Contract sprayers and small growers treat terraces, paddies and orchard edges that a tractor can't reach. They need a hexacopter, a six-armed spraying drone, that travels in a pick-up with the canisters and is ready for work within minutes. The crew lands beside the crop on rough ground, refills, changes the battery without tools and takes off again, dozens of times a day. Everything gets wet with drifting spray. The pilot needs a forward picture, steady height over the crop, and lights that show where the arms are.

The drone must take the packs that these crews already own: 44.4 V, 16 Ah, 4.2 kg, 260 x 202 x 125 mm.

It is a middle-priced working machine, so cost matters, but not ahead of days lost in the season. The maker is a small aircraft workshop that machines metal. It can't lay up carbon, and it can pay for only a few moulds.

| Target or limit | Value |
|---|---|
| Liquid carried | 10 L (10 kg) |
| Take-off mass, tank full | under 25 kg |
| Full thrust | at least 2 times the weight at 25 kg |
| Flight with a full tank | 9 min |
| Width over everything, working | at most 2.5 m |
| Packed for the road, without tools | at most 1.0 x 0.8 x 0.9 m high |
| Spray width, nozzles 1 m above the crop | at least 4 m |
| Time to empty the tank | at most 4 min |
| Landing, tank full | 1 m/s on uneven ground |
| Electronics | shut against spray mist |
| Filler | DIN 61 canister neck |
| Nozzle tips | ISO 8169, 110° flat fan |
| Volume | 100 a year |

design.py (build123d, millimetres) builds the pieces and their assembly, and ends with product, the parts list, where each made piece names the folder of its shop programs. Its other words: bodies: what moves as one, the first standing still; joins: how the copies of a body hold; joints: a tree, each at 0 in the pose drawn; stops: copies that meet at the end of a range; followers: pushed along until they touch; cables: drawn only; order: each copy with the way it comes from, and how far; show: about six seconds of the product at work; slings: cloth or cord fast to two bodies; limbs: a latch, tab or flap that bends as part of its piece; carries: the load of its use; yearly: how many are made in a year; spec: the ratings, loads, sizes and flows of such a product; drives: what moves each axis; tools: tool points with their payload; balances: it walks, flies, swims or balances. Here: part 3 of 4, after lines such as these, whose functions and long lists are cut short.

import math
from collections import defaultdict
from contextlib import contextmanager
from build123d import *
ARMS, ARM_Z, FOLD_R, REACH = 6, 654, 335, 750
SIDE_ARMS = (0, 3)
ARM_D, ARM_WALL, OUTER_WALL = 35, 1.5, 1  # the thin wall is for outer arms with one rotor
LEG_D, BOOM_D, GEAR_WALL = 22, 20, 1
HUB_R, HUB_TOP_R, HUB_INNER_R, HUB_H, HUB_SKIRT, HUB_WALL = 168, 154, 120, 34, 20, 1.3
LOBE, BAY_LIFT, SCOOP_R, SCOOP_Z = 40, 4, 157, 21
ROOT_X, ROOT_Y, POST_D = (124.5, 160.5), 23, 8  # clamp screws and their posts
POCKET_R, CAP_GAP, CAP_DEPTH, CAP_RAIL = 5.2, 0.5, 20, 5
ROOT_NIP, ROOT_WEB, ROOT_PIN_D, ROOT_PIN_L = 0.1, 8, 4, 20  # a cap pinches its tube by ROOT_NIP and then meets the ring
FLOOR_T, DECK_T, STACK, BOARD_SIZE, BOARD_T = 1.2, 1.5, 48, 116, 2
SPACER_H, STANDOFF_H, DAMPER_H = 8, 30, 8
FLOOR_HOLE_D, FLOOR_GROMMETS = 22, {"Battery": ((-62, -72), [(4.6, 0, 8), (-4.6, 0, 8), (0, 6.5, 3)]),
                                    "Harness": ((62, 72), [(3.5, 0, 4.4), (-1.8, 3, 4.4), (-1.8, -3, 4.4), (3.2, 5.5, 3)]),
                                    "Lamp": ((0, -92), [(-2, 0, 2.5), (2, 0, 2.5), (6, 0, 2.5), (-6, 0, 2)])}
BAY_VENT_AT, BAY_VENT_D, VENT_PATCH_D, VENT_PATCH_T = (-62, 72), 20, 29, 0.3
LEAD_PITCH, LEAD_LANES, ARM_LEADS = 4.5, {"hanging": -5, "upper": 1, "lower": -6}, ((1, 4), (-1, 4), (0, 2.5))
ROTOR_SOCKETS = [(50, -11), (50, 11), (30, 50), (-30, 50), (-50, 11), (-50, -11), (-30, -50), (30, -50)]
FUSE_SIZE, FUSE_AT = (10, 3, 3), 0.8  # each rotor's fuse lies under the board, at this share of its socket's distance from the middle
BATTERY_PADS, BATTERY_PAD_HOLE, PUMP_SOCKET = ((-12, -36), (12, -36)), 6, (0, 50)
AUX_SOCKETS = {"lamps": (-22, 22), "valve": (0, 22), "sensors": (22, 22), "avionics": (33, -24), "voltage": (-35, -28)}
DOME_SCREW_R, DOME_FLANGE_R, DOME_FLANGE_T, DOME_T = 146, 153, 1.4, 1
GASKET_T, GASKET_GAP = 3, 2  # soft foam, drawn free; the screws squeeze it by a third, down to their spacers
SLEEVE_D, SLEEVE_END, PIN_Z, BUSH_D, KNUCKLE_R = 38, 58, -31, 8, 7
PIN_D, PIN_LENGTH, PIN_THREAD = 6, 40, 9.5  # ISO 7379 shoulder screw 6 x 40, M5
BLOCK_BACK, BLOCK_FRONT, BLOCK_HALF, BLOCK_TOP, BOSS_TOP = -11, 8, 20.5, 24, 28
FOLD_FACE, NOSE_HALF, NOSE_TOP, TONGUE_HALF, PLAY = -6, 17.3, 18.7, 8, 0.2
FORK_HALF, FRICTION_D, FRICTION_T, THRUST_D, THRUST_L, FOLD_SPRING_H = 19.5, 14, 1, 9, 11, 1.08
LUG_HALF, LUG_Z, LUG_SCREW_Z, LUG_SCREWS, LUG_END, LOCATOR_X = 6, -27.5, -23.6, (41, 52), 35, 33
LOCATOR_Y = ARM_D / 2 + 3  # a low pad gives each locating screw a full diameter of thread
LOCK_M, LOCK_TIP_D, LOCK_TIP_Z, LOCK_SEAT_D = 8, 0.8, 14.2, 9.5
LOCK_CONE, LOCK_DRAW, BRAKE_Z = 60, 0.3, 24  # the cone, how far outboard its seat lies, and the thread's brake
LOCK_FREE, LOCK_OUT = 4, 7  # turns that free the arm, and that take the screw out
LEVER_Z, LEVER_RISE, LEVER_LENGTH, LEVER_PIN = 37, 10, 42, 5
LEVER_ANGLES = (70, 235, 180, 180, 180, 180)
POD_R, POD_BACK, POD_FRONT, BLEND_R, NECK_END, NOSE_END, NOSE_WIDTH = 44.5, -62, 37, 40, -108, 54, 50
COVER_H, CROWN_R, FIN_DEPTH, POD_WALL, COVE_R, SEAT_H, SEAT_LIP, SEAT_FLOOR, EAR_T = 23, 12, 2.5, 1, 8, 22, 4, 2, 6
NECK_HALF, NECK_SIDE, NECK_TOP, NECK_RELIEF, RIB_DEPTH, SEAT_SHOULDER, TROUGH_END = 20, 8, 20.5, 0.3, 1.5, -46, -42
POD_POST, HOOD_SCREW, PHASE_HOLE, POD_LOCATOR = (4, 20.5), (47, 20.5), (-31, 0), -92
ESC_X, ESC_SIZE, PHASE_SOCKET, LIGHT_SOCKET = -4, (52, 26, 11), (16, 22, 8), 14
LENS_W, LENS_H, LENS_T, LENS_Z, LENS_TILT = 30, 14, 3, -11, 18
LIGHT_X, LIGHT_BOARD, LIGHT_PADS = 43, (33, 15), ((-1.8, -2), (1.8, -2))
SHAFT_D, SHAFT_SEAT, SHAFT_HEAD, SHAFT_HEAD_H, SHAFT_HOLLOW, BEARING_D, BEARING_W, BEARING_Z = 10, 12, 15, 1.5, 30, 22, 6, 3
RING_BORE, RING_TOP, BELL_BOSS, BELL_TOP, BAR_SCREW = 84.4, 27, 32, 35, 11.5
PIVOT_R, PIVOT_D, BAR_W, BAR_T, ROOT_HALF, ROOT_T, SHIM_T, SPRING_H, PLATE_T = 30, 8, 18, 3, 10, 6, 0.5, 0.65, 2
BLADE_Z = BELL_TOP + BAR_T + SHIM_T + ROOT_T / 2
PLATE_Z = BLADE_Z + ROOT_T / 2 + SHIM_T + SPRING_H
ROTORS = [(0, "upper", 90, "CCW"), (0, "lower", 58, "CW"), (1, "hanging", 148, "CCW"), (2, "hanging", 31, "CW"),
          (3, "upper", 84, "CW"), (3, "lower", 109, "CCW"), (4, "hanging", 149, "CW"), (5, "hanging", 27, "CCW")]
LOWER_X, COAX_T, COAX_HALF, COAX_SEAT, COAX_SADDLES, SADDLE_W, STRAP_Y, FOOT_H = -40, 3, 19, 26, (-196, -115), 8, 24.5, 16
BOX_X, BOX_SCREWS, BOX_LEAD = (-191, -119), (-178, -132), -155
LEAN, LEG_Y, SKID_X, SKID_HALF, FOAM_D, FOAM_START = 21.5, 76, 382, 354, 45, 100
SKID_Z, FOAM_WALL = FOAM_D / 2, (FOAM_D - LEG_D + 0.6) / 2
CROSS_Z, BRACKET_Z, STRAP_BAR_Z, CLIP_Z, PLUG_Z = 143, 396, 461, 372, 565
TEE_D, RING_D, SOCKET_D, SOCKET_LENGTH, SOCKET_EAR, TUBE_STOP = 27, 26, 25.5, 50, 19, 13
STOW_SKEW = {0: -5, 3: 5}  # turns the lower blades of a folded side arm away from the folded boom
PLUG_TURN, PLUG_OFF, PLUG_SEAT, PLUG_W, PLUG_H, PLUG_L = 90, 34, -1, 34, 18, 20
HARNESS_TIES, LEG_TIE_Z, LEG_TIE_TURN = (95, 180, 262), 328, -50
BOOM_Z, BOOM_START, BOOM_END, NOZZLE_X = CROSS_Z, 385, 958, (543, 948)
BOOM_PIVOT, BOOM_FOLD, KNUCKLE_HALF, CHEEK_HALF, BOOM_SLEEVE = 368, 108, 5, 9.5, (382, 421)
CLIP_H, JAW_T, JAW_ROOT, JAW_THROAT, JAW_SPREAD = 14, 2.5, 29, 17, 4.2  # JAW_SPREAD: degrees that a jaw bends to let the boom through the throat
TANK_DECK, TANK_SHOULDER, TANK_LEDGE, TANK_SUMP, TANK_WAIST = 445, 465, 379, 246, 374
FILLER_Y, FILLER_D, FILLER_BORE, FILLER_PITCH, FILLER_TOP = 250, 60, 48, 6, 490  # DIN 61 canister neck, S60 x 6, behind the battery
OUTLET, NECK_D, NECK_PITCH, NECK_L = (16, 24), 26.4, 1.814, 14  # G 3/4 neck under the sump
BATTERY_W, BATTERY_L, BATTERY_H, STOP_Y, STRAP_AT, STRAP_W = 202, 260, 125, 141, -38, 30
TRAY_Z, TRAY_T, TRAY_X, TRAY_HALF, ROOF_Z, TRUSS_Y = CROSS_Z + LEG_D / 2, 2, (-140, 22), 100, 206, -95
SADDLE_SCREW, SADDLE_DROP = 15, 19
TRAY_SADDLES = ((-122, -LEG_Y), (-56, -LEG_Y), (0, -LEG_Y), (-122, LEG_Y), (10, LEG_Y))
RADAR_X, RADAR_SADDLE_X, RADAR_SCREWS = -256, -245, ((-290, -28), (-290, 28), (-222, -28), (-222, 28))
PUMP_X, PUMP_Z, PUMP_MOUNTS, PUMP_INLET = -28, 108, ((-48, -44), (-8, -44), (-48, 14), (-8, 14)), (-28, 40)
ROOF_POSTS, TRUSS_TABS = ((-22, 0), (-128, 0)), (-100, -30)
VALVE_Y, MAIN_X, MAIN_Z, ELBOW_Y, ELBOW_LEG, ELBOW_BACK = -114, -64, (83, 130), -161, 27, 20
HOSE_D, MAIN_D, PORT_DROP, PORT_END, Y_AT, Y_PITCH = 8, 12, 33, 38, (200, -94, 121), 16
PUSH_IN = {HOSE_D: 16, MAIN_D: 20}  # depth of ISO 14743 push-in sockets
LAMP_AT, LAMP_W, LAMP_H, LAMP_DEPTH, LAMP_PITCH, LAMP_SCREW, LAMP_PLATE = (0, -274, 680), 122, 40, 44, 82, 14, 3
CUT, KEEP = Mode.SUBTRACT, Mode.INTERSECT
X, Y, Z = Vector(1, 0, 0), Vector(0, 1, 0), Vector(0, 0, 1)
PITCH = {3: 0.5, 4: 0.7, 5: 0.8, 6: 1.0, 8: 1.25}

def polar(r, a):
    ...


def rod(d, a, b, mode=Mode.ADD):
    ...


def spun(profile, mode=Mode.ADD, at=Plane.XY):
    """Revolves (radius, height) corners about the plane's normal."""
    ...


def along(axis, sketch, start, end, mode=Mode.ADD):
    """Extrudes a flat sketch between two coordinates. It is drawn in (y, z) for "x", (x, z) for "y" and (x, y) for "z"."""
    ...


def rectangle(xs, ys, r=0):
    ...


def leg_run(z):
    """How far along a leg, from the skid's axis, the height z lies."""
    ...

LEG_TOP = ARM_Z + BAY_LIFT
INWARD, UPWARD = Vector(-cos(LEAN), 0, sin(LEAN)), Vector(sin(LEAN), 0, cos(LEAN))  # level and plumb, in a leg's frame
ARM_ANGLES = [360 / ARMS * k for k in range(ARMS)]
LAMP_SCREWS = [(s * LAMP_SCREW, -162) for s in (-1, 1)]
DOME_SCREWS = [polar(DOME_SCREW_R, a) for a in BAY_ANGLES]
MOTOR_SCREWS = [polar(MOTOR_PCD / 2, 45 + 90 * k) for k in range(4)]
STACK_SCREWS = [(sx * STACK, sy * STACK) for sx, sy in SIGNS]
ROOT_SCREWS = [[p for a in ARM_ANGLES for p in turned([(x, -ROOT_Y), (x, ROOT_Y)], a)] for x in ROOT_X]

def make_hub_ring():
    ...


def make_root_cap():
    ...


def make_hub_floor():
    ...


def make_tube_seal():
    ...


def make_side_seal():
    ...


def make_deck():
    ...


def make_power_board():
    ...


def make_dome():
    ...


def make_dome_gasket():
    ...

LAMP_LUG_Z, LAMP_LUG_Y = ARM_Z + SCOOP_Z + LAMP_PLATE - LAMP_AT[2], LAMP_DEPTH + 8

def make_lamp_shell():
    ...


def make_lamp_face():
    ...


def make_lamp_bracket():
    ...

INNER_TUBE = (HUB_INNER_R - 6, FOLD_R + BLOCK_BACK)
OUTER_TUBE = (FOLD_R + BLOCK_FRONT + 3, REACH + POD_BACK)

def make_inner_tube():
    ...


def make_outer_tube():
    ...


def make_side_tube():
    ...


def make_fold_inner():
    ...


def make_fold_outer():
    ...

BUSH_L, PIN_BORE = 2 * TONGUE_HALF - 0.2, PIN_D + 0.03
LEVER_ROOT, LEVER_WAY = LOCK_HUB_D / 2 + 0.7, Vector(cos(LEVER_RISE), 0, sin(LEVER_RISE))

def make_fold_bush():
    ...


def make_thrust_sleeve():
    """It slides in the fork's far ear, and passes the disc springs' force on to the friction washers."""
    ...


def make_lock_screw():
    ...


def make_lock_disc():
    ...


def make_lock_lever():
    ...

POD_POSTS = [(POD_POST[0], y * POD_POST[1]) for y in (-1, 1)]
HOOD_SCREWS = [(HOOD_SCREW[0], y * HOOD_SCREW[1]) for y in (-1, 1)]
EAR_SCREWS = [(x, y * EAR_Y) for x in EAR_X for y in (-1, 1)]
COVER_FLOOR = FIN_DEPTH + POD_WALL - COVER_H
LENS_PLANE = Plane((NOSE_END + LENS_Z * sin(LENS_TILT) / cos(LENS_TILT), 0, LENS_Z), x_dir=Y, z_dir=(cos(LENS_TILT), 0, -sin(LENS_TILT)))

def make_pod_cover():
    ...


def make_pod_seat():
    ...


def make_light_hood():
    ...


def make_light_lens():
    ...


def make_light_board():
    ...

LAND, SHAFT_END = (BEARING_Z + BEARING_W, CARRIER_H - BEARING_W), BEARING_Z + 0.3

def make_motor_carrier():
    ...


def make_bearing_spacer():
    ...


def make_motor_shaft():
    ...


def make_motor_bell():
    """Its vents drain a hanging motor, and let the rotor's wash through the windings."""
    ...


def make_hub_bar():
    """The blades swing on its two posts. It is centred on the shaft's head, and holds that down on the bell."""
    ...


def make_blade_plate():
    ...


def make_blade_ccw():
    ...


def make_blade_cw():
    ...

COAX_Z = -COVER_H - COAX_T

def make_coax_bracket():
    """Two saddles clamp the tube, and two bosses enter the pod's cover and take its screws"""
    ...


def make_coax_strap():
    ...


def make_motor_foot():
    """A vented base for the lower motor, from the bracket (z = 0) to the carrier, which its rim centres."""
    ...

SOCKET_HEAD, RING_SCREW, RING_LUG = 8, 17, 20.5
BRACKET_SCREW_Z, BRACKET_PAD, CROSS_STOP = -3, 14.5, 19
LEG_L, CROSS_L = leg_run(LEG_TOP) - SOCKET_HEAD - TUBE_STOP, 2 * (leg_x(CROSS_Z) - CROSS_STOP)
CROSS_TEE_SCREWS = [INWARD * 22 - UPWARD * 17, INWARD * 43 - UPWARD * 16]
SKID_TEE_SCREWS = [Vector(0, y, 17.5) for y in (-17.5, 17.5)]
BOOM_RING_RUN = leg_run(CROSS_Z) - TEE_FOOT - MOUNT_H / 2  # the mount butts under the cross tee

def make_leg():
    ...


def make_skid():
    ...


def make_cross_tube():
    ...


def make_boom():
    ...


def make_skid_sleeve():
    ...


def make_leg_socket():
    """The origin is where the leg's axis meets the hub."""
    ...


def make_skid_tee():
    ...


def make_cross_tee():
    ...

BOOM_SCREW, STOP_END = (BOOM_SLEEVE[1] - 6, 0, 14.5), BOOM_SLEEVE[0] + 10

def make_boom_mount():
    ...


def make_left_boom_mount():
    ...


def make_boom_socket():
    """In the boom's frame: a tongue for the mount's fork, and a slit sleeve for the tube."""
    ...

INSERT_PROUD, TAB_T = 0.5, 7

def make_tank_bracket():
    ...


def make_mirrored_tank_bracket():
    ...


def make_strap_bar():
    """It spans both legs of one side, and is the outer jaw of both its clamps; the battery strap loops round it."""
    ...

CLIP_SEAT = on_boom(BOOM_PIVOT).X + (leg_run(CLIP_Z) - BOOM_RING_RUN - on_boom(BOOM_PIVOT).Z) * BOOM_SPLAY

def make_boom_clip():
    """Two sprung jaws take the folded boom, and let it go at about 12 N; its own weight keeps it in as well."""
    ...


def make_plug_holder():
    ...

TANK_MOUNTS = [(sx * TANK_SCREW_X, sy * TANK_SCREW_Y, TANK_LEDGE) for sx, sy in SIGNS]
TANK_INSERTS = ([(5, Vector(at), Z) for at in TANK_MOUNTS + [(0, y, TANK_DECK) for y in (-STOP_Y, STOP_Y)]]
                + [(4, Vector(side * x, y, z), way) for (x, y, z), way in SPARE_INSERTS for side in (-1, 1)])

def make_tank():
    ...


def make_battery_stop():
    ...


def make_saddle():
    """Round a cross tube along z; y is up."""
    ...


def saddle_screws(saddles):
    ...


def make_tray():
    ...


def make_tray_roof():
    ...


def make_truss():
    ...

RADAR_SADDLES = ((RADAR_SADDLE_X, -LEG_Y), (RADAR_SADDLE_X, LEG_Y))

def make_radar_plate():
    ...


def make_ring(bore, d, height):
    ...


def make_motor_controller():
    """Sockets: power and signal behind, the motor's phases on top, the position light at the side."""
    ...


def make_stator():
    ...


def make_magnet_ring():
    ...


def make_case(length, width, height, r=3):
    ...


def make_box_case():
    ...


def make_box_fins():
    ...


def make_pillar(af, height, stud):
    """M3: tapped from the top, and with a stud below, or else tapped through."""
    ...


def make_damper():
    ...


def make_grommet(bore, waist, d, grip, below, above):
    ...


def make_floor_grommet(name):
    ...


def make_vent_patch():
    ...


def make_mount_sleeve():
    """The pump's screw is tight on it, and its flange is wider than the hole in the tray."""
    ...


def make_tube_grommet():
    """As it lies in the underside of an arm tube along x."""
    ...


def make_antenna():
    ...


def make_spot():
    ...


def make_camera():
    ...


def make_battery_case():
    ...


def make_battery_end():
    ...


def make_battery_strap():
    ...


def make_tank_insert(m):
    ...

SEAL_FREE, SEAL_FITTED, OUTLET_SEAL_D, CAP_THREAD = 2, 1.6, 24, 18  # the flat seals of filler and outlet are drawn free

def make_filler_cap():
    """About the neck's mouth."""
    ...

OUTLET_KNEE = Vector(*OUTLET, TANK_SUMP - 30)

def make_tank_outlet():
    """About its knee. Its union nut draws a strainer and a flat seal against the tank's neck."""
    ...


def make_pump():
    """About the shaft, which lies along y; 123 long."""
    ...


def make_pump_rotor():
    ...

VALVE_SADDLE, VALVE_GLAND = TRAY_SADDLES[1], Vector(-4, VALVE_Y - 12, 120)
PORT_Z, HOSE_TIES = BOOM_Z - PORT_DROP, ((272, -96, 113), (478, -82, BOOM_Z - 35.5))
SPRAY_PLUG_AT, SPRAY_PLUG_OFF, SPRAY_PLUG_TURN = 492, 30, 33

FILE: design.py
def make_spray_plug():
    with BuildPart() as p:
        spun([(0, -68), (9, -68), (9, -48), (14, -48), (15.5, -40), (15.5, 10), (17, 10), (17, 18), (15.5, 18), (15.5, 44), (13, 52), (9, 52), (9, 72), (0, 72)])
    return p.part


def make_plug_nut(bore, d, height, grips, flute):
    with BuildPart() as p:
        spun([(bore / 2, 0), (d / 2 - 1, 0), (d / 2, 1), (d / 2, height - 1), (d / 2 - 1, height), (bore / 2, height)])
        with PolarLocations(d / 2 + flute - 0.8, grips, 180 / grips), Locations((0, 0, height / 2)):
            Cylinder(flute, height, mode=CUT)
    return p.part


def make_radar():
    with BuildPart() as p:
        along("z", rectangle((RADAR_X - 40, RADAR_X + 40), (-50, 50), 8), -18, 0)
        for at in RADAR_SCREWS:
            rod(3, (*at, 0), (*at, -6), CUT)
    return p.part


# ---------------------------------------------------------------- how it goes together

# Every screw in metal has a dry locking patch or a lock nut; the six fold locks have a brake on their thread.
# "glue" is retaining compound in round metal seats, heat-conducting adhesive under the controllers, and epoxy elsewhere.
places, bodies, steps = defaultdict(list), defaultdict(list, frame=[]), [[]]
joins, joints, stops, drives, cables, slings, limbs, followers, stowed = [], [], [], [], [], [], [], [], defaultdict(dict)
HUB = Pos(0, 0, ARM_Z)
HERE = Location()


def point(frame, at=(0, 0, 0)):
    return [round(v, 3) for v in (frame * Pos(Vector(at))).position]


def heading(frame, way):
    return [round(v, 5) for v in ((frame * Pos(Vector(way))).position - frame.position).normalized()]


def facing(at, way, x_dir=None):
    return Plane(Vector(at), z_dir=way, x_dir=x_dir).location


def step(names, frame, way, travel, **more):
    steps[-1].append({"put": names, **(more or ({"from": heading(frame, way), "travel": travel} if steps[-1] else {}))})


def named(piece, place, body):
    places[piece].append(place)
    bodies[body].append(f"{piece}-{len(places[piece])}")
    return bodies[body][-1]


def put(piece, place, way=Z, travel=40, body="frame", to=(), **more):
    """Places a copy, which comes from way in its own frame; to: (copy, join) pairs."""
    copy = named(piece, place, body)
    step([copy], place, way, travel, **more)
    joins.extend([copy, other, how] for other, how in to)
    return copy


@contextmanager
def group(name, frame, way, travel, **more):
    steps.append([])
    yield
    inner = steps.pop()
    steps[-1].append({"group": name, "steps": inner})
    step(["@" + name], frame, way, travel, **more)


def screw(piece, frame, at, way, body="frame"):
    """way: where its head points."""
    return put(piece, frame * facing(at, way), Z, float(piece.rpartition("x")[2]) + 3, body)


def pinch(frame, at, way, body="frame"):
    put("Insert M3", frame * facing(Vector(at) - way * 5, -way), Z, 12, body)
    screw("Cap screw M3x10", frame, Vector(at) + way * 5, way, body)


def leg_frame(sx, sy, run=0):
    return Pos(sx * SKID_X, sy * LEG_Y, SKID_Z) * Rot(0, 0, 90 - 90 * sx) * Rot(0, -LEAN, 0) * Pos(0, 0, run)


def arm_frame(k, r=0):
    return HUB * Rot(0, 0, ARM_ANGLES[k]) * Pos(r, 0, 0)


def pod_frame(k):
    return arm_frame(k, REACH) * Rot(0 if k in SIDE_ARMS else 180, 0, 0)


def motor_frame(k, kind):
    return pod_frame(k) * (Pos(LOWER_X, 0, COAX_Z - FOOT_H) * Rot(180, 0, 0) if kind == "lower" else Pos(0, 0, SEAT_H))


def rotor_frame(n):
    k, kind, angle, _ = ROTORS[n]
    return motor_frame(k, kind) * Rot(0, 0, (angle - ARM_ANGLES[k]) * (1 if kind == "upper" else -1))


def tube_frame(frame):
    """A tube's z along the frame's x, and its heading 0 toward the frame's -z."""
    return frame * Rot(0, 90, 0)


def build_hub():
    """A dowel sets each arm's length and roll. Caps and floor are bedded on liquid gasket"""
    ring = put("Hub ring", HUB)
    for k in range(ARMS):
        arm = arm_frame(k)
        put("Root pin", arm * Pos(ROOT_X[0], 0, HUB_H - ROOT_PIN_L), Z, ROOT_PIN_L + 3, to=[(ring, "press")])
        root = put("Inner tube", tube_frame(arm_frame(k, INNER_TUBE[0])), X, 40, to=[(ring, "clamp")])
        put("Side seal" if k in SIDE_ARMS else "Tube seal", arm * facing((INNER_TUBE[0], 0, 0), X, Y), -Z, 12, to=[(root, "press")])
        put("Root cap", arm, -Z, to=[(root, "clamp")])
        for y in (-ROOT_Y, ROOT_Y):
            screw("Cap screw M4x12", arm, (ROOT_X[1], y, -CAP_RAIL), -Z)
    floor = HUB * Pos(0, 0, -CAP_DEPTH - FLOOR_T)
    with group("floor", HUB, -Z, 120):
        plate = put("Hub floor", floor)
        for name, (at, _) in FLOOR_GROMMETS.items():
            put(f"{name} grommet", floor * Pos(*at), Z, 10, to=[(plate, "press")])
        put("Vent patch", floor * Pos(*BAY_VENT_AT, FLOOR_T), Z, 10, to=[(plate, "glue")])
        levels = [FLOOR_T, FLOOR_T + SPACER_H, FLOOR_T + SPACER_H + BOARD_T]
        levels += [levels[-1] + STANDOFF_H, levels[-1] + STANDOFF_H + DAMPER_H]
        for at in STACK_SCREWS:
            put("Board spacer", floor * Pos(*at, levels[0]))
            screw("Button screw M3x5", floor, (*at, 0), -Z)
        under = floor * Pos(0, 0, levels[1])
        with group("board", under, Z, 40):
            board = put("Power board", under)
            for x, y in ROTOR_SOCKETS:
                put("Branch fuse", under * Pos(FUSE_AT * x, FUSE_AT * y, 0) * Rot(180, 0, 0), Z, 10, to=[(board, "glue")])  # soldered
        for at in STACK_SCREWS:
            put("Standoff", floor * Pos(*at, levels[2]))
            put("Damper", floor * Pos(*at, levels[3]))
        deck = put("Deck", floor * Pos(0, 0, levels[4]))
        for at in STACK_SCREWS:
            screw("Button screw M3x5", floor, (*at, levels[4] + DECK_T), Z)
        for piece, at in AVIONICS.items():
            put(piece, floor * Pos(*at, levels[4] + DECK_T), to=[(deck, "glue")])  # foam tape, which peels off
    for at in ROOT_SCREWS[0]:
        screw("Button screw M4x30", floor, (*at, 0), -Z)


AVIONICS = {"Flight controller": (0, -14), "Receiver": (-42, -12), "Power unit": (43, -12), "Satellite receiver": (0, 44)}


def build_side(sx):
    """One skid with its two legs and all that is threaded on them. The skid's tees are tightened last, when the hub has set the legs' distance."""
    foot, legs, tees = leg_frame(sx, 0), {}, {}

    def slide_on(piece, sy, run, turn=0):
        place = leg_frame(sx, sy, run) * Rot(0, 0, turn)
        return put(piece, place, Z, leg_run(LEG_TOP) - run + 30, to=[(legs[sy], "clamp")]), place

    with group(f"side {sx}", HERE, X * sx, 120):
        skid = put("Skid", foot * facing((0, -SKID_HALF, 0), Y))
        for sy in (-1, 1):
            place, out = leg_frame(sx, sy), Y * (sx * sy)
            tee = put("Skid tee", place, out, SKID_HALF, to=[(skid, "clamp")])
            legs[sy] = put("Leg", leg_frame(sx, sy, TUBE_STOP) * Rot(0, 0, 90 - 90 * sx * sy), Z, 40, to=[(tee, "clamp")])
            put("Skid sleeve", foot * facing(out * FOAM_START, out), Z, SKID_HALF - FOAM_START + 10, to=[(skid, "press")])
        mount = slide_on("Boom mount" if sx > 0 else "Left boom mount", -1, BOOM_RING_RUN)[0]
        for sy in (-1, 1):
            tees[sy] = slide_on("Cross tee", sy, leg_run(CROSS_Z))[0]
        clip, place = slide_on("Boom clip", -1, leg_run(CLIP_Z))
        pinch(place, (-RING_SCREW - 2, 0, 0), Y)
        for sy in (-1, 1):
            place = slide_on("Tank bracket" if sx == sy else "Mirrored tank bracket", sy, leg_run(BRACKET_Z))[1]
            screw("Button screw M3x5", place, (0, sx * sy * BRACKET_PAD, BRACKET_SCREW_Z), Y * (sx * sy))
            screw("Cap screw M3x10", place, (RING_SCREW, 5, BRACKET_SCREW_Z), Y)
        place = leg_frame(sx, 0, leg_run(STRAP_BAR_Z))
        bar = put("Strap bar", place, Z, 240, to=[(leg, "clamp") for leg in legs.values()])
        for side in (-1, 1):
            screw("Cap screw M3x10", place, (5, side * (LEG_Y - RING_SCREW), 0), X)
        if sx < 0:
            holder, place = slide_on("Plug holder", -1, leg_run(PLUG_Z), PLUG_TURN)
            pinch(place, (-RING_SCREW - 2, 0, 0), Y)
            pair = [named(piece, PLUG_FRAME * facing((0, 0, 0), way, X), "frame") for piece, way in (("Battery socket", -Y), ("Battery plug", Y))]
            step(pair, place, Z, 45)
            joins.append([pair[0], holder, "glue"])
        for sy in (-1, 1):
            top = leg_frame(sx, sy, leg_run(LEG_TOP))
            put("Leg socket", top, Z, SOCKET_LENGTH, to=[(legs[sy], "clamp")])
            screw("Cap screw M3x10", top, (-RING_SCREW, 5, 5.5 - SOCKET_LENGTH), Y)
    for sy in (-1, 1):
        for y in (-SOCKET_EAR, SOCKET_EAR):
            screw("Cap screw M4x12", leg_frame(sx, sy, leg_run(LEG_TOP)), Vector(0, y, 0) - UPWARD * 4, -UPWARD)
        for at in SKID_TEE_SCREWS:
            pinch(leg_frame(sx, sy), at, X)
    return tees, mount, bar, legs, clip


PLUG_FRAME = leg_frame(-1, -1, leg_run(PLUG_Z)) * Rot(0, 0, PLUG_TURN) * Pos(PLUG_OFF, 2, PLUG_SEAT + PLUG_H / 2)

def build_gear():
    """The right side, the cross tubes with their trays and the tank, then the left side over their ends. The cross tubes set the tees' height."""
    sides = {1: build_side(1)}
    crosses = {sy: put("Cross tube", tube_frame(Pos(-CROSS_L / 2, sy * LEG_Y, CROSS_Z)), -Z, 40) for sy in (-1, 1)}

    def tighten(sx):
        for sy in (-1, 1):
            joins.append([crosses[sy], sides[sx][0][sy], "clamp"])
            for at in CROSS_TEE_SCREWS:
                pinch(leg_frame(sx, sy, leg_run(CROSS_Z)), at, Y)
        pinch(leg_frame(sx, -1, BOOM_RING_RUN), (0, -sx * (RING_SCREW + 2), 0), X)

    tighten(1)
    pump = build_trays(crosses)
    with group("tank", HERE, -X, 120):
        tank = put("Tank", HERE)
        for m, at, way in TANK_INSERTS:
            put(f"Tank insert M{m}", facing(at, way), Z, 15, to=[(tank, "press")])
        put("Outlet seal", Pos(*OUTLET, TANK_SUMP - NECK_L - (SEAL_FREE + SEAL_FITTED) / 2), -Z, 10)
        outlet = put("Tank outlet", Pos(OUTLET_KNEE), -Z, 20)
        put("Filler seal", Pos(0, FILLER_Y, FILLER_TOP - (SEAL_FREE - SEAL_FITTED) / 2), Z, 10)
        put("Filler cap", Pos(0, FILLER_Y, FILLER_TOP), Z, 30)
        for turn in (0, 180):
            stop = Rot(0, 0, turn) * Pos(0, -STOP_Y, TANK_DECK + INSERT_PROUD)
            put("Battery stop", stop, Z, 30)
            screw("Button screw M5x12", stop, (0, 0, 5), Z)
    sides[-1] = build_side(-1)
    tighten(-1)
    for x, y, z in TANK_MOUNTS:
        screw("Button screw M5x14", HERE, (x, y, z + INSERT_PROUD + TAB_T), Z)
    return sides, crosses, outlet, pump


def saddle_plate(plate, saddles, crosses):
    for x, y in saddles:
        put("Saddle", Plane((x, y, CROSS_Z), x_dir=Y, z_dir=X).location, -Y, 26, to=[(crosses[y / LEG_Y], "clamp")])
    for at in saddle_screws(saddles):
        screw("Button screw M3x8", plate, (*at, TRAY_T), Z)


def nozzle(place, ends, body="frame"):
    """ends: what stands on the port toward -x and +x. Gives those two copies."""
    drop = place * Pos(0, 0, -PORT_DROP)
    parts = [named(end, drop * Rot(0, 0, turn) * (HERE if end == "Hose nipple" else facing((20, 0, 0), X)), body) for end, turn in zip(ends, (180, 0))]
    parts += [named(piece, place, body) for piece in ("Nozzle body", "Nozzle cap", "Nozzle tip")]
    step(parts, place, -Z, 14)
    return parts[:2]


def build_trays(crosses):
    tray = Pos(0, 0, TRAY_Z)
    with group("tray", HERE, Z, 12, path=[[0, -7, 0], [0, 0, 120], [0, -300, 0]]):
        plate = put("Tray", tray)
        for at in ROOF_POSTS:
            put("Roof post", tray * Pos(*at, TRAY_T), Z, 8)
            screw("Button screw M3x8", tray, (*at, 0), -Z)
        for at in PUMP_MOUNTS:
            put("Pump mount", tray * Pos(*at), -Z, 10, to=[(plate, "press")])
            put("Mount sleeve", tray * Pos(*at), Z, 12)
        pump = named("Pump", Pos(PUMP_X, 0, PUMP_Z), "frame")
        step([pump, named("Pump rotor", Pos(PUMP_X, 0, PUMP_Z), "pump rotor")], HERE, -Z, 30)
        for at in PUMP_MOUNTS:
            screw("Button screw M3x14", tray, (*at, TRAY_T + 3), Z)
    saddle_plate(tray, TRAY_SADDLES, crosses)
    joints.append({"name": "pump", "type": "hinge", "on": "frame", "moves": "pump rotor", "at": [PUMP_X, 0, PUMP_Z], "axis": [0, 1, 0]})
    drives.append({"joint": "pump", "by": [pump, "Pump rotor-1"], "rated": 0.19, "peak": 0.4, "speed": 18000})
    truss = put("Truss", Plane((0, TRUSS_Y + TRAY_T / 2, TRAY_Z + TRAY_T), x_dir=X, z_dir=-Y).location, Y, 8, to=[(plate, "glue")])
    put("Tray roof", Pos(0, 0, ROOF_Z), Z, 8, to=[(truss, "glue")])
    for at in ROOF_POSTS:
        screw("Button screw M3x8", HERE, (*at, ROOF_Z + TRAY_T), Z)
    with group("radar", HERE, Z, 25):
        put("Radar plate", tray)
        put("Radar", tray, -Z)
        for at in RADAR_SCREWS:
            screw("Button screw M3x6", tray, (*at, TRAY_T), Z)
    saddle_plate(tray, RADAR_SADDLES, crosses)
    return pump


LEG_TIE = leg_frame(1, 1, leg_run(LEG_TIE_Z)) * Rot(0, 0, LEG_TIE_TURN)


def build_boom(sx, body, mount, clip):
    """The boom rests on its mount's floor. It rises when a nozzle meets the ground, and folds up into the clip on its leg."""
    turn = Rot(0, 0, 90 - 90 * sx)
    line = Pos(0, -LEG_Y, BOOM_Z) * turn
    socket = put("Boom socket", line, (1, 0, 1), 30, body)
    screw("Cap screw M4x25", line, (BOOM_PIVOT, -sx * CHEEK_HALF, 0), Y * -sx)
    put("Lock nut M4", line * facing((BOOM_PIVOT, sx * CHEEK_HALF, 0), Y * sx), Z, 10)
    boom = put("Boom", tube_frame(line * Pos(BOOM_START, 0, 0)), Z, 50, body, [(socket, "clamp")])
    pinch(line, BOOM_SCREW, Y, body)
    ports = []
    for x, outer in zip(NOZZLE_X, ("Hose nipple", "Port plug")):
        clamp = Pos(sx * x, -LEG_Y, BOOM_Z)
        put("Nozzle clamp", clamp, X * sx, BOOM_END - x + 20, body, [(boom, "clamp")])
        screw("Cap screw M3x10", clamp, (0, -17.5, 5), Z, body)
        ports += nozzle(clamp * turn, ("Hose nipple", outer), body)
    put("Boom plug", line * facing((BOOM_END, 0, 0), X), Z, 15, body, [(boom, "press")])
    joints.append({"name": body, "type": "hinge", "on": "frame", "moves": body, "at": point(line, (BOOM_PIVOT, 0, 0)), "axis": heading(line, -Y),
                   "range": [0, BOOM_FOLD], "after": stowed[SIDE_ARMS[sx < 0]]})
    stops.extend([{"joint": body, "at": 0, "between": [socket, mount]}, {"joint": body, "at": BOOM_FOLD, "between": [boom, clip]}])
    seat = leg_frame(sx, -1, leg_run(CLIP_Z))
    for side, jaw in ((sx, f"{body} rear jaw"), (-sx, f"{body} front jaw")):
        near, far = sorted((side * (JAW_THROAT / 2 - 0.8), side * BOOM_D))
        box = [[JAW_ROOT + 1.5, near, -CLIP_H], [CLIP_SEAT + 20, far, CLIP_H]]
        limbs.append({"name": jaw, "of": clip, "box": box, "at": point(seat, (JAW_ROOT + 1.5, side * (BOOM_D + JAW_T) / 2, 0)), "axis": heading(seat, Z * side), "range": [0, JAW_SPREAD]})
        followers.append({"joint": jaw, "between": [clip, boom], "toward": -1})
    return boom, ports


def build_spray(sides, crosses, outlet, pump):
    valve = named("Valve", HERE, "frame")
    step([valve, named("Valve gland", facing(VALVE_GLAND, -Y), "frame")], HERE, -Y, 60)
    screw("Button screw M5x10", HERE, (*VALVE_SADDLE, CROSS_Z - SADDLE_DROP - 4), -Z)
    middle = nozzle(Pos(0, -LEG_Y, CROSS_Z), ("Hose nipple", "Hose nipple"))

    def lay(piece, place, *ends, body="frame"):
        return put(piece, place, body=body, to=[(end, "press") for end in ends], in_place="threaded")  # a collet grips each hose end, and lets go when pushed

    lay("Suction hose", HERE, outlet, pump)
    low, high = (Vector(MAIN_X, ELBOW_Y, z) for z in MAIN_Z)
    upper = put("Elbow", Pos(high) * Rot(-90, 0, 0), -Z, 25, to=[(valve, "press")])
    lower = put("Elbow", Pos(low), -Z, 25, to=[(upper, "press")])
    lay("Pump hose", facing(low + Y * (ELBOW_LEG - PUSH_IN[MAIN_D]), Y), lower, pump)
    for sx, hand in ((1, "Right"), (-1, "Left")):
        turn, body = Rot(0, 0, 90 - 90 * sx), f"{hand.lower()} boom"
        boom, ports = build_boom(sx, body, sides[sx][1], sides[sx][4])
        feed = lay(f"{hand} feed hose", HERE, valve)
        fork = put("Y fitting", Pos(sx * Y_AT[0], *Y_AT[1:]) * turn, X, 20, to=[(feed, "press")])
        lay(f"{hand} middle hose", HERE, fork, middle[sx > 0])
        slings.append([lay(f"{hand} boom hose", HERE, fork), "frame", body])
        lay("End hose", facing((sx * (NOZZLE_X[0] + PORT_END - PUSH_IN[HOSE_D]), -LEG_Y, PORT_Z), X * sx), ports[1], ports[2], body=body)
        for piece, held, on, (x, hose_y, hose_z) in zip(("Cross tie", "Boom tie"), (crosses[-1], boom), ("frame", body), HOSE_TIES):
            put(piece, facing((sx * x, -LEG_Y, BOOM_Z), X, (0, hose_y + LEG_Y, hose_z - BOOM_Z)), body=on, to=[(held, "tie")], in_place="tied")
    leg = sides[1][3][1]
    plug = leg_frame(1, 1, SPRAY_PLUG_AT) * Rot(0, 0, SPRAY_PLUG_TURN)
    body = plug * Pos(SPRAY_PLUG_OFF, 0, 0)
    parts = [named("Spray plug", body, "frame"), named("Plug collar", body * Pos(0, 0, -8), "frame")]
    step(parts + [named("Plug nut", body * Pos(0, 0, z), "frame") for z in (-67, 53)], plug, X, 30)
    for z in (-34, 36):
        put("Plug tie", plug * Pos(0, 0, z), to=[(leg, "tie"), (parts[0], "tie")], in_place="tied")
    put("Harness tie", LEG_TIE, to=[(leg, "tie")], in_place="tied")
    for x in HARNESS_TIES:
        put("Harness tie", facing((x, LEG_Y, CROSS_Z), X, (0, 0.6, 0.8)), to=[(crosses[1], "tie")], in_place="tied")


def build_fold(k):
    fold, arm, lock = arm_frame(k, FOLD_R), f"arm {k + 1}", f"lock {k + 1}"

    def tighten(side, body):
        for y in (-1, 1):
            screw("Button screw M3x4", fold, (side * LOCATOR_X, y * LOCATOR_Y, 0), Y * y, body)
        for x in LUG_SCREWS:
            screw("Cap screw M3x12", fold, (side * x, LUG_HALF, LUG_SCREW_Z), Y, body)

    inner = put("Fold inner", fold, X, 60, to=[(f"Inner tube-{k + 1}", "clamp")])
    tighten(-1, "frame")
    with group(arm, fold, X, 30):
        outer = put("Fold outer", fold, body=arm)
        put("Fold bush", fold * facing((0, -BUSH_L / 2, PIN_Z), Y), Z, 25, arm, [(outer, "glue")])
        pipe = put("Side tube" if k in SIDE_ARMS else "Outer tube", tube_frame(pod_frame(k) * Pos(OUTER_TUBE[0] - REACH, 0, 0)), Z, 60, arm, [(outer, "clamp")])
        tighten(1, arm)
    pin_line, y = fold * facing((0, 0, PIN_Z), Y, X), TONGUE_HALF + FRICTION_T
    for at in (-y, TONGUE_HALF):
        put("Friction washer", pin_line * Pos(0, 0, at), Y, 20)
    put("Fold pin", fold * facing((0, -FORK_HALF, PIN_Z), -Y), Z, PIN_LENGTH + 15)
    put("Thrust sleeve", pin_line * Pos(0, 0, y), Z, 25)
    put("Fold spring", pin_line * Pos(0, 0, y + THRUST_L), Z, 15)
    put("Fold spring", pin_line * Pos(0, 0, y + THRUST_L + 2 * FOLD_SPRING_H) * Rot(180, 0, 0), -Z, 15)
    put("Lock nut M5", pin_line * Pos(0, 0, y + THRUST_L + 2 * FOLD_SPRING_H), Z, 15)
    with group(lock, fold, Z, 20):
        head = fold * Rot(0, 0, LEVER_ANGLES[k])
        pin = put("Lock screw", head, body=lock)
        disc = put("Lock disc", head, -Z, 30, lock, [(pin, "glue")])
        put("Lock lever", head * facing(Z * LEVER_Z, LEVER_WAY), Z, 20, lock, [(pin, "glue"), (disc, "glue")])
    brake = put("Brake screw", fold * facing((BLOCK_BACK, 0, BRAKE_Z), -X), Z, 10)
    joints.append({"name": lock, "type": "screw", "on": "frame", "moves": lock, "at": point(fold), "axis": [0, 0, 1], "pitch": PITCH[LOCK_M],
                   "range": [0, 360 * LOCK_OUT], "comes_out": True, "holds_by": [brake, pin]})
    stowed[k][lock] = 360 * LOCK_FREE
    # Thrust and the lock's cone both shut the fold's faces
    joints.append({"name": f"fold {k + 1}", "type": "hinge", "on": "frame", "moves": arm, "at": point(fold, (0, 0, PIN_Z)), "axis": heading(fold, Y),
                   "range": [0, 90], "after": stowed[k], "holds_by": [pin, outer]})
    stops.extend({"joint": f"fold {k + 1}", "at": at, "between": [outer, inner]} for at in (0, 90))
    stops.append({"joint": lock, "at": 0, "between": [pin, outer]})
    return pipe


def build_motor(n):
    """The bearings are sealed (2RS) and the windings coated. Each bell is balanced with its ring to G6.3 before it goes on."""
    k, kind = ROTORS[n][:2]
    base, bell, arm, rotor = motor_frame(k, kind), rotor_frame(n), f"arm {k + 1}", f"rotor {n + 1}"

    def bearing(z, way):
        place = base * Pos(0, 0, z)
        pair = named("Bearing outer ring", place, arm), named("Bearing inner ring", place, rotor)
        step(list(pair), place, way, 15)
        joins.append([pair[0], carrier, "press"])
        return pair[1]

    with group(f"motor {n + 1}", base, Z, 20):
        carrier = put("Motor carrier", base, body=arm)
        rings = [bearing(BEARING_Z, -Z)]
        put("Bearing spacer", base * Pos(0, 0, LAND[0]), body=rotor)
        rings.append(bearing(LAND[1], Z))
        stator = put("Stator", base, Z, 30, arm, [(carrier, "glue")])
        with group(rotor, base, Z, 30):
            cap = put("Motor bell", bell, body=rotor)
            put("Motor shaft", bell, Z, 40, rotor, [(cap, "press"), *((ring, "press") for ring in rings)])
            magnets = put("Magnet ring", bell, -Z, 10, rotor, [(cap, "glue")])
        put("Washer M6", base * Pos(0, 0, BEARING_Z - 1.6), -Z, 10, rotor)
        screw("Button screw M6x8", base, (0, 0, BEARING_Z - 1.6), -Z, rotor)
    joints.append({"name": rotor, "type": "hinge", "on": arm, "moves": rotor, "at": point(base), "axis": [0, 0, 1]})
    # With a full tank it hovers at 2300 rpm, 1.35 N m and 38 N; at 30 A the propeller holds it to 3300 rpm and gives 78 N
    drives.append({"joint": rotor, "by": [stator, magnets], "rated": 1.6, "peak": 2.8, "speed": 25200})
    return base


def build_pod(k, pipe):
    pod, arm = pod_frame(k), f"arm {k + 1}"
    rotors = [n for n, r in enumerate(ROTORS) if r[0] == k]
    with group(f"seat {k + 1}", pod, Z, 40):
        seat = put("Pod seat", pod, body=arm, to=[(pipe, "clamp")])
        put("Phase grommet", pod * Pos(*PHASE_HOLE, SEAT_H - SEAT_FLOOR), Z, 10, arm, [(seat, "press")])
        base = build_motor(rotors[0])
        for at in MOTOR_SCREWS:
            screw("Button screw M4x8", base, (*at, -SEAT_FLOOR), -Z, arm)
    with group(f"light {k + 1}", pod, -Z, 20):
        hood = put("Light hood", pod, body=arm)
        put("Light board", pod * facing((LIGHT_X - 1.6, 0, LENS_Z), X, Y), -Z, 15, arm, [(hood, "glue")])
        put("Light lens", pod * LENS_PLANE.offset(-LENS_T).location, Z, 10, arm, [(hood, "glue")])
    for at in HOOD_SCREWS:
        screw("Tapping screw 2.2x9.5", pod, (*at, SEAT_LIP), Z, arm)
    with group(f"cover {k + 1}", pod, -Z, 40):
        cover = put("Pod cover", pod, body=arm, to=[(pipe, "clamp")])
        put("Motor controller", pod * Pos(ESC_X, 0, COVER_FLOOR), Z, 30, arm, [(cover, "glue")])
    screw("Button screw M3x4", pod, (POD_LOCATOR, 0, -NECK_TOP), -Z, arm)
    for at in EAR_SCREWS:
        screw("Cap screw M3x10", pod, (*at, SEAT_LIP), Z, arm)
    if k in SIDE_ARMS:
        put("Tube grommet", pod * Pos(BOX_LEAD, 0, 0), -Z, 10, arm, [(pipe, "press")])
        with group(f"bracket {k + 1}", pod, -Z, 40):
            put("Coax bracket", pod, body=arm, to=[(pipe, "clamp")])
            step([named("Controller case", pod, arm), named("Controller fins", pod, arm)], pod, -Z, 20)
            for x in BOX_SCREWS:
                screw("Button screw M3x8", pod, (x, 0, -COVER_H), Z, arm)
            put("Motor foot", pod * Pos(LOWER_X, 0, COAX_Z) * Rot(180, 0, 0), Z, 20, arm)
            build_motor(rotors[1])
            for x, y in MOTOR_SCREWS:
                screw("Sunk screw M4x25", pod, (LOWER_X + x, y, -COVER_H - 0.05), Z, arm)
        for x in COAX_SADDLES:
            put("Coax strap", pod * facing((x - SADDLE_W / 2, 0, 0), X, Y), Y, 30, arm, [(pipe, "clamp")])
            for y in (-STRAP_Y, STRAP_Y):
                screw("Cap screw M3x10", pod, (x, y, 3.5), Z, arm)
    for at in POD_POSTS:
        screw("Cap screw M3x30", pod, (*at, COAX_Z if k in SIDE_ARMS else FIN_DEPTH - COVER_H), -Z, arm)


def build_propeller(n):
    """The blades are paired on a balance, to 0.05 g at their middle."""
    k, kind, angle, hand = ROTORS[n]
    bell, rotor = rotor_frame(n), f"rotor {n + 1}"
    up, blades = 1 if kind == "upper" else -1, []
    bar = put("Hub bar", bell, Z, 20, rotor)
    for turn, letter in ((0, "a"), (180, "b")):
        pivot, name = bell * Rot(0, 0, turn) * Pos(PIVOT_R, 0, 0), f"blade {n + 1}{letter}"
        put("Blade shim", pivot * Pos(0, 0, BELL_TOP + BAR_T), Z, 15, rotor)
        leaf = put(f"Blade {hand}", pivot * Pos(0, 0, BLADE_Z) * Rot(90 - 90 * up, 0, 0), Z * up, 15, name)
        shim = put("Blade shim", pivot * Pos(0, 0, BLADE_Z + ROOT_T / 2), Z, 15, rotor)
        put("Disc spring", pivot * Pos(0, 0, PLATE_Z - SPRING_H), Z, 15, rotor)
        joints.append({"name": name, "type": "hinge", "on": rotor, "moves": name, "at": point(pivot, (0, 0, BLADE_Z)), "axis": [0, 0, 1], "range": [-90, 90], "holds_by": [shim, leaf]})
        stops.extend({"joint": name, "at": at, "between": [leaf, bar]} for at in (-90, 90))
        blades.append((name, 90 - turn))
    put("Blade plate", bell * Pos(0, 0, PLATE_Z), Z, 15, rotor)
    for side in (-1, 1):
        screw("Button screw M4x20", bell, (side * BAR_SCREW, 0, PLATE_Z + PLATE_T), Z, rotor)
        screw("Button screw M5x8", bell, (side * PIVOT_R, 0, PLATE_Z + PLATE_T), Z, rotor)
    stowed[k].update({rotor: (ARM_ANGLES[k] + 90 - angle + (STOW_SKEW[k] if kind == "lower" else 0)) % 360, **dict(blades)})


def build_top(sides):
    lamp = Pos(*LAMP_AT)
    with group("lamp", HERE, Z, 30):
        shell = put("Lamp shell", lamp)
        with group("lamp face", lamp, -Y, 35):
            face = put("Lamp face", lamp, to=[(shell, "glue")])
            for piece, x in (("Spot lamp", -LAMP_PITCH / 2), ("Camera", 0), ("Spot lamp", LAMP_PITCH / 2)):
                put(piece, lamp * facing((x, 0, 0), -Y), -Z, 25, to=[(face, "glue")])
        put("Lamp bracket", HUB * Pos(0, 0, SCOOP_Z), -Z, 25)
        for x in (-LAMP_SCREW, LAMP_SCREW):
            screw("Tapping screw 2.9x9.5", lamp, (x, LAMP_LUG_Y, LAMP_LUG_Z - LAMP_PLATE), -Z)
    for at in LAMP_SCREWS:
        screw("Button screw M3x8", HUB, (*at, SCOOP_Z + LAMP_PLATE), Z)
    put("Dome gasket", HUB * Pos(0, 0, HUB_H - (GASKET_T - GASKET_GAP) / 2), Z, 100)
    for at in DOME_SCREWS:
        put("Dome spacer", HUB * Pos(*at, HUB_H), Z, 10)
    put("Dome", HUB * Pos(0, 0, HUB_H + GASKET_GAP), Z, 100)
    for at in DOME_SCREWS:
        screw("Button screw M3x8", HUB, (*at, HUB_H + GASKET_GAP + DOME_FLANGE_T), Z)
    # The battery is changed without tools: it lifts over the front stop and slides out at the nose
    pack = [named(piece, Pos(0, 0, TANK_DECK), "frame") for piece in ("Battery case", "Battery end")]
    step(pack, HERE, None, 0, path=[[0, 0, 21], [0, -340, 0]])
    joins.append([*pack, "glue"])  # the pack is sold with its end screwed on
    put("Battery strap", Pos(0, STRAP_AT, 0), to=[(side[2], "tie") for side in sides.values()], in_place="tied")  # looped round both bars and closed by its hooks


def lay_out():
    build_hub()
    sides, *spray = build_gear()
    build_spray(sides, *spray)
    for k in range(ARMS):
        build_pod(k, build_fold(k))
    for k in range(ARMS):
        wire_arm(k)
    wire_body()
    for n in range(len(ROTORS)):
        build_propeller(n)
    build_top(sides)


COIL_START, COIL_R, COIL_PITCH, COIL_TURNS = FOLD_R + 90, 11.5, 66, 2
CONDUIT_D, CONDUIT_ENDS = 20, (FOLD_R - 60, FOLD_R + 72)
RED_LEAD, BLACK_LEAD = "#b81c28 rubber", "black rubber"
BOARD_TOP = SPACER_H + BOARD_T - CAP_DEPTH
DECK_TOP = BOARD_TOP + STANDOFF_H + DAMPER_H + DECK_T


def way_through(frame, *points, body="frame"):
    """Each point is (place, direction) in the frame."""
    return [[body, point(frame, at), heading(frame, way)] for at, way in points]


def cable(d, *stretches, finish=BLACK_LEAD):
    cables.append({"d": d, "finish": finish, "through": [p for stretch in stretches for p in stretch]})


def wire_arm(k):
    """Each controller's power pair and signal lead run through the tubes, with a plug at either end. They cross the fold in a corrugated nylon conduit,
    which is tied to them and wedged in the inner tube. Folding draws it 52 out of the outer tube, where 64 of slack lie coiled;
    it is stiff enough to push that back, and to stay out of the closing faces. Loops in the phase and light leads let the pod open by 40"""
    arm, pod = f"arm {k + 1}", pod_frame(k)
    up = 1 if k in SIDE_ARMS else -1

    def in_arm(y, z):
        inner = way_through(arm_frame(k), *(((x, y, z), X) for x in (INNER_TUBE[0] - 4, FOLD_R - 45)))
        turns = [(a / 360, math.degrees(math.atan2(z, y)) + a) for a in range(0, 360 * COIL_TURNS + 1, 60)]
        coil = [((COIL_START + COIL_PITCH * n, *polar(COIL_R, a)), (COIL_PITCH, *polar(2 * math.pi * COIL_R, a + 90))) for n, a in turns]
        return inner + way_through(arm_frame(k), ((CONDUIT_ENDS[1], y, z), X), *coil, ((REACH + BOX_LEAD - 22, y, z), X), body=arm)

    lane = sum(LEAD_LANES[r[1]] for r in ROTORS if r[0] == k) / (1 + (k in SIDE_ARMS))
    cable(CONDUIT_D, way_through(arm_frame(k), ((CONDUIT_ENDS[0], 0, lane), X)), way_through(arm_frame(k), ((CONDUIT_ENDS[1], 0, lane), X), body=arm))
    for n, (_, kind, *_) in ((n, r) for n, r in enumerate(ROTORS) if r[0] == k):
        x, y = ROTOR_SOCKETS[n]
        out = X * math.copysign(1, x) if k in SIDE_ARMS else Y * math.copysign(1, y)
        lane, rear = LEAD_LANES[kind], ESC_X - ESC_SIZE[0] / 2
        shift = 0 if k not in SIDE_ARMS else 3.5 if kind == "lower" else -3.5
        for side, d in ARM_LEADS:
            if side:
                start = way_through(HUB, (Vector(x, y, BOARD_TOP + 4) + Z.cross(out) * 3.6 * side, out))
            else:
                end = AVIONICS["Flight controller"][1] + (33 if y > 0 else -33)
                at = Vector(math.copysign(20 if k in SIDE_ARMS else 15, x), end, DECK_TOP + 8)
                beside = [((math.copysign(58, x), end + math.copysign(12, y), DECK_TOP + 8), out)] * (k in SIDE_ARMS)
                start = way_through(HUB, (at, Y * math.copysign(1, y)), *beside, ((*polar(84, ARM_ANGLES[k] + 3 * shift), DECK_TOP + 2), (*polar(1, ARM_ANGLES[k]), -0.7)))
            across = LEAD_PITCH * side
            if kind == "lower":
                finish_at = [((BOX_LEAD + (1 if side else -2.5), 2.1 * side, z), -Z) for z in (-ARM_D / 2 - 1, COAX_Z)]
            else:
                finish_at = [((NECK_END, up * across, up * lane), X), ((rear, up * across, COVER_FLOOR + 7), X)]
            cable(d, start, in_arm(across, lane), way_through(pod, *finish_at, body=arm), finish=RED_LEAD if side > 0 else BLACK_LEAD)
        for j in (-1, 0, 1):
            if kind == "lower":
                x = LOWER_X - 34 + 3.2 * j
                route = [((BOX_X[1], 4 * j, COAX_Z - 5), X), ((x, 0, COAX_Z - FOOT_H + 1), (0.3, 0, -1)), ((x + 1, 0, COAX_Z - FOOT_H - 7), -Z)]
            else:
                x, z = ESC_X + ESC_SIZE[0] / 2, COVER_FLOOR + ESC_SIZE[2] + PHASE_SOCKET[2] / 2 - 1
                route = [((x, 5 * j, z), X), ((x + 9, 5 * j, z + 9), Z), ((x, 4 * j, z + 18), -X), ((PHASE_HOLE[0] + 10, 3.2 * j, SEAT_H - 13), -X)]
                route += [((PHASE_HOLE[0], 3.2 * j, SEAT_H + rise), Z) for rise in (-4, 7)]
            cable(3, way_through(pod, *route, body=arm))
    for (y, z), finish in zip(LIGHT_PADS, (RED_LEAD, BLACK_LEAD)):
        loop = [((LIGHT_SOCKET - y / 2, ESC_SIZE[1] / 2, COVER_FLOOR + 5.5), Y), ((23, 26 + y / 2, LENS_Z), X), ((31 + y / 2, 12, LENS_Z), -Y)]
        cable(1.2, way_through(pod, *loop, ((LIGHT_X - 1.6, y, LENS_Z + z), X), body=arm), finish=finish)


def wire_body():
    def on_board(at, way=Z):
        return way_through(HUB, ((*at, BOARD_TOP), way))

    def through_floor(name, n, way):
        (x, y), leads = FLOOR_GROMMETS[name]
        return way_through(HUB, *(((x + leads[n][0], y + leads[n][1], -CAP_DEPTH - FLOOR_T / 2 + rise * way.Z), way) for rise in (-4, 4)))

    deck = HUB * Pos(0, 0, DECK_TOP)
    inside = [way_through(HUB, ((x + lean, y - 22, 18), (1, 0.5, 0))) + on_board((x, y), -Z) for (x, y), lean in zip(BATTERY_PADS, (-24, -36))]
    inside.append(way_through(deck, ((-56, -68, -6), (0.4, 0.1, 1)), ((-30, -64, 12), X), ((-16, -47, 12), Y)))
    for n, (side, finish) in enumerate(((-1, RED_LEAD), (1, BLACK_LEAD), (0, BLACK_LEAD))):
        d, pole = FLOOR_GROMMETS["Battery"][1][n][2], (8 * side, 0 if side else 6)
        cable(d, way_through(HERE, ((4 - BATTERY_W / 2, BATTERY_L / 2 - 21, TANK_DECK + 91 + 8 * side), -X), ((-128 + 6 * side, 70, 556 + 6 * side), -Y), ((-122 - 8 * side, -70, 562), -Y)),
              way_through(PLUG_FRAME, ((pole[0], PLUG_L, pole[1]), -Y)), finish=finish)
        cable(d, way_through(PLUG_FRAME, ((pole[0], -PLUG_L, pole[1]), -Y), ((pole[0], -PLUG_L - 22, 24), Z)),
              way_through(HERE, ((-170, -110 - 8 * side, 620), X), ((-100, -92 - 8 * side, 604), (1, 0.4, 0))), through_floor("Battery", n, Z), inside[n], finish=finish)

    spray = leg_frame(1, 1, SPRAY_PLUG_AT) * Rot(0, 0, SPRAY_PLUG_TURN)
    ends = [[((40, 40, 138), (-0.6, -0.6, -0.6)), ((PUMP_X + 24, 18, PUMP_Z), -X)],
            [((46, 0, 128), (-0.1, -1, -0.5)), ((24, -76, 88), -Y), ((14, -152, 96), (-0.4, -1, 0.3)), (VALVE_GLAND - Y * 18, Y)],
            [((20, 88, 164), -X), ((-130, 88, 164), -X), ((RADAR_X + 40, 30, TRAY_Z - 9), -X)]]
    for j, (source, end) in enumerate(zip((PUMP_SOCKET, AUX_SOCKETS["valve"], AUX_SOCKETS["sensors"]), ends)):
        a, b = polar(2.6, 120 * j)
        cable(4.4, on_board(source), way_through(HUB, ((44 + a, 58 + b, 16), (1, 0.8, 0))), through_floor("Harness", j, -Z),
              way_through(HERE, ((112 + a, 104, 600 + b), (1, 0.3, 0)), ((170, 110 + a, 596 + b), (1, -0.1, -0.5))), way_through(spray, ((SPRAY_PLUG_OFF + a, b, 72), -Z)))
        cable(4.4, way_through(spray, ((SPRAY_PLUG_OFF + a, b, -68), -Z)), way_through(LEG_TIE, ((16 + a, b, 0), (0, -0.3, -1))),
              way_through(HERE, ((285 + b, 57 + a, 250), -Z), ((284 + b, 78 + a, 182), (-0.1, 0.3, -1))),
              way_through(HERE, *(((x, LEG_Y + 9.6 + a, CROSS_Z + 12.8 + b), -X) for x in HARNESS_TIES[::-1])),
              way_through(HERE, *([((62 + a, 66, 164 + b), (-0.7, -0.7, -0.1))] if j < 2 else []), *end))

    a, b = polar(4.8, 60)
    cable(3, way_through(HUB, ((23, 12, DECK_TOP + 8), X), ((68, 30, DECK_TOP - 2), (0, 0.5, -1))), through_floor("Harness", 3, -Z),
          way_through(HERE, ((112 + a, 104, 600 + b), (1, 0.3, 0)), ((170, 110 + a, 596 + b), (1, -0.1, -0.5))), way_through(spray, ((SPRAY_PLUG_OFF + a, b, 72), -Z)))

    lamp = Pos(*LAMP_AT)
    cable(2, way_through(HUB, ((-34, -34, DECK_TOP + 6), -Y), ((-12, -78, DECK_TOP - 4), (0.3, -0.5, -1))), through_floor("Lamp", 3, -Z),
          way_through(HUB, ((-5.2, -150, -32), -Y)), way_through(lamp, ((-5.2, LAMP_DEPTH + 4, -9), -Y), ((-5.2, 26, -9), -Y)))
    for j, x in enumerate((-LAMP_PITCH / 2, 0, LAMP_PITCH / 2)):
        a = 2.6 * (j - 1)
        back = [((a + x / 2, 35, -5), (x, -4, 2)), ((x, 22, 0), -Y)] if x else [((0, 26, -7), -Y)]
        cable(2.5, on_board(AUX_SOCKETS["lamps" if x else "sensors"]), way_through(HUB, ((a, -62, 20), -Y)), through_floor("Lamp", j, -Z),
              way_through(HUB, ((a, -150, -32), -Y)), way_through(lamp, ((a, LAMP_DEPTH + 4, -9), -Y), *back))

    cable(2, on_board(AUX_SOCKETS["voltage"]), way_through(deck, ((-40, 22, -3), Z), ((-23, 15, 8), X)))
    cable(3, on_board(AUX_SOCKETS["avionics"]), way_through(deck, ((40, 24, -3), Z), ((43, 10, 8), -Y)), finish=RED_LEAD)
    for start, end in ((((43, -34, 7), -Y), ((8, -47, 12), Y)), (((-42, -34, 6), -Y), ((-8, -47, 12), Y)), (((0, 28, 68), -Z), ((0, 10, 18), -Z))):
        cable(2.5, way_through(deck, start, end))


def copies(piece, shape):
    return [place * shape for place in places[piece]]


if __name__ == "__main__":
    lay_out()
    assembly = Compound(children=[
        *copies("Hub ring", make_hub_ring()),  # Hub ring
        *copies("Root cap", make_root_cap()),  # Root cap
        *copies("Hub floor", make_hub_floor()),  # Hub floor
        *copies("Tube seal", make_tube_seal()),  # Tube seal
        *copies("Side seal", make_side_seal()),  # Side seal
        *copies("Deck", make_deck()),  # Deck
        *copies("Power board", make_power_board()),  # Power board
        *copies("Dome", make_dome()),  # Dome
        *copies("Dome gasket", make_dome_gasket()),  # Dome gasket
        *copies("Lamp shell", make_lamp_shell()),  # Lamp shell
        *copies("Lamp face", make_lamp_face()),  # Lamp face
        *copies("Lamp bracket", make_lamp_bracket()),  # Lamp bracket
        *copies("Inner tube", make_inner_tube()),  # Inner tube
        *copies("Outer tube", make_outer_tube()),  # Outer tube
        *copies("Side tube", make_side_tube()),  # Side tube
        *copies("Fold inner", make_fold_inner()),  # Fold inner
        *copies("Fold outer", make_fold_outer()),  # Fold outer
        *copies("Fold bush", make_fold_bush()),  # Fold bush

        *copies("Thrust sleeve", make_thrust_sleeve()),  # Thrust sleeve
        *copies("Lock screw", make_lock_screw()),  # Lock screw
        *copies("Lock disc", make_lock_disc()),  # Lock disc
        *copies("Lock lever", make_lock_lever()),  # Lock lever
        *copies("Pod cover", make_pod_cover()),  # Pod cover
        *copies("Pod seat", make_pod_seat()),  # Pod seat
        *copies("Light hood", make_light_hood()),  # Light hood
        *copies("Light lens", make_light_lens()),  # Light lens
        *copies("Light board", make_light_board()),  # Light board
        *copies("Motor carrier", make_motor_carrier()),  # Motor carrier
        *copies("Bearing spacer", make_bearing_spacer()),  # Bearing spacer
        *copies("Motor shaft", make_motor_shaft()),  # Motor shaft
        *copies("Motor bell", make_motor_bell()),  # Motor bell
        *copies("Hub bar", make_hub_bar()),  # Hub bar
        *copies("Blade plate", make_blade_plate()),  # Blade plate
        *copies("Blade CCW", make_blade_ccw()),  # Blade CCW
        *copies("Blade CW", make_blade_cw()),  # Blade CW
        *copies("Coax bracket", make_coax_bracket()),  # Coax bracket
        *copies("Coax strap", make_coax_strap()),  # Coax strap
        *copies("Motor foot", make_motor_foot()),  # Motor foot
        *copies("Leg", make_leg()),  # Leg
        *copies("Skid", make_skid()),  # Skid
        *copies("Cross tube", make_cross_tube()),  # Cross tube
        *copies("Boom", make_boom()),  # Boom
        *copies("Skid sleeve", make_skid_sleeve()),  # Skid sleeve
        *copies("Leg socket", make_leg_socket()),  # Leg socket
        *copies("Skid tee", make_skid_tee()),  # Skid tee
        *copies("Cross tee", make_cross_tee()),  # Cross tee
        *copies("Boom mount", make_boom_mount()),  # Boom mount
        *copies("Left boom mount", make_left_boom_mount()),  # Left boom mount
        *copies("Boom socket", make_boom_socket()),  # Boom socket
        *copies("Tank bracket", make_tank_bracket()),  # Tank bracket
        *copies("Mirrored tank bracket", make_mirrored_tank_bracket()),  # Mirrored tank bracket
        *copies("Strap bar", make_strap_bar()),  # Strap bar
        *copies("Boom clip", make_boom_clip()),  # Boom clip
        *copies("Plug holder", make_plug_holder()),  # Plug holder
        *copies("Tank", make_tank()),  # Tank
        *copies("Battery stop", make_battery_stop()),  # Battery stop
        *copies("Saddle", make_saddle()),  # Saddle
        *copies("Tray", make_tray()),  # Tray
        *copies("Tray roof", make_tray_roof()),  # Tray roof
        *copies("Truss", make_truss()),  # Truss
        *copies("Radar plate", make_radar_plate()),  # Radar plate
        *copies("Stator", make_stator()),  # Stator
        *copies("Magnet ring", make_magnet_ring()),  # Magnet ring
        *copies("Bearing outer ring", make_ring(14.4, BEARING_D, BEARING_W)),  # Bearing outer ring
        *copies("Bearing inner ring", make_ring(SHAFT_D, 13.8, BEARING_W)),  # Bearing inner ring
        *copies("Motor controller", make_motor_controller()),  # Motor controller
        *copies("Controller case", make_box_case()),  # Controller case
        *copies("Controller fins", make_box_fins()),  # Controller fins
        *copies("Flight controller", make_case(46, 66, 18)),  # Flight controller
        *copies("Receiver", make_case(26, 44, 12)),  # Receiver
        *copies("Power unit", make_case(28, 44, 14)),  # Power unit
        *copies("Branch fuse", make_case(*FUSE_SIZE, 0.5)),  # Branch fuse
        *copies("Satellite receiver", make_antenna()),  # Satellite receiver
        *copies("Board spacer", make_pillar(6, SPACER_H, 0)),  # Board spacer
        *copies("Standoff", make_pillar(5.5, STANDOFF_H, 6)),  # Standoff
        *copies("Damper", make_damper()),  # Damper
        *copies("Dome spacer", make_ring(3.2, 6, GASKET_GAP)),  # Dome spacer
        *copies("Battery grommet", make_floor_grommet("Battery")),  # Battery grommet
        *copies("Harness grommet", make_floor_grommet("Harness")),  # Harness grommet
        *copies("Lamp grommet", make_floor_grommet("Lamp")),  # Lamp grommet
        *copies("Vent patch", make_vent_patch()),  # Vent patch
        *copies("Phase grommet", make_grommet(10, 13, 16, SEAT_FLOOR, 1.5, 1.5)),  # Phase grommet
        *copies("Tube grommet", make_tube_grommet()),  # Tube grommet
        *copies("Spot lamp", make_spot()),  # Spot lamp
        *copies("Camera", make_camera()),  # Camera
        *copies("Battery case", make_battery_case()),  # Battery case
        *copies("Battery end", make_battery_end()),  # Battery end
        *copies("Battery socket", make_case(PLUG_W, PLUG_H, PLUG_L)),  # Battery socket
        *copies("Battery plug", make_case(PLUG_W - 1, PLUG_H - 1, PLUG_L)),  # Battery plug
        *copies("Battery strap", make_battery_strap()),  # Battery strap
        *copies("Tank insert M5", make_tank_insert(5)),  # Tank insert M5
        *copies("Tank insert M4", make_tank_insert(4)),  # Tank insert M4
        *copies("Filler cap", make_filler_cap()),  # Filler cap
        *copies("Filler seal", make_ring(FILLER_BORE, FILLER_D - 0.5, SEAL_FREE)),  # Filler seal
        *copies("Outlet seal", make_ring(14, OUTLET_SEAL_D, SEAL_FREE)),  # Outlet seal
        *copies("Tank outlet", make_tank_outlet()),  # Tank outlet
        *copies("Pump", make_pump()),  # Pump
        *copies("Pump rotor", make_pump_rotor()),  # Pump rotor
        *copies("Pump mount", make_grommet(4.2, 7, 11, TRAY_T, 4, 2)),  # Pump mount
        *copies("Mount sleeve", make_mount_sleeve()),  # Mount sleeve
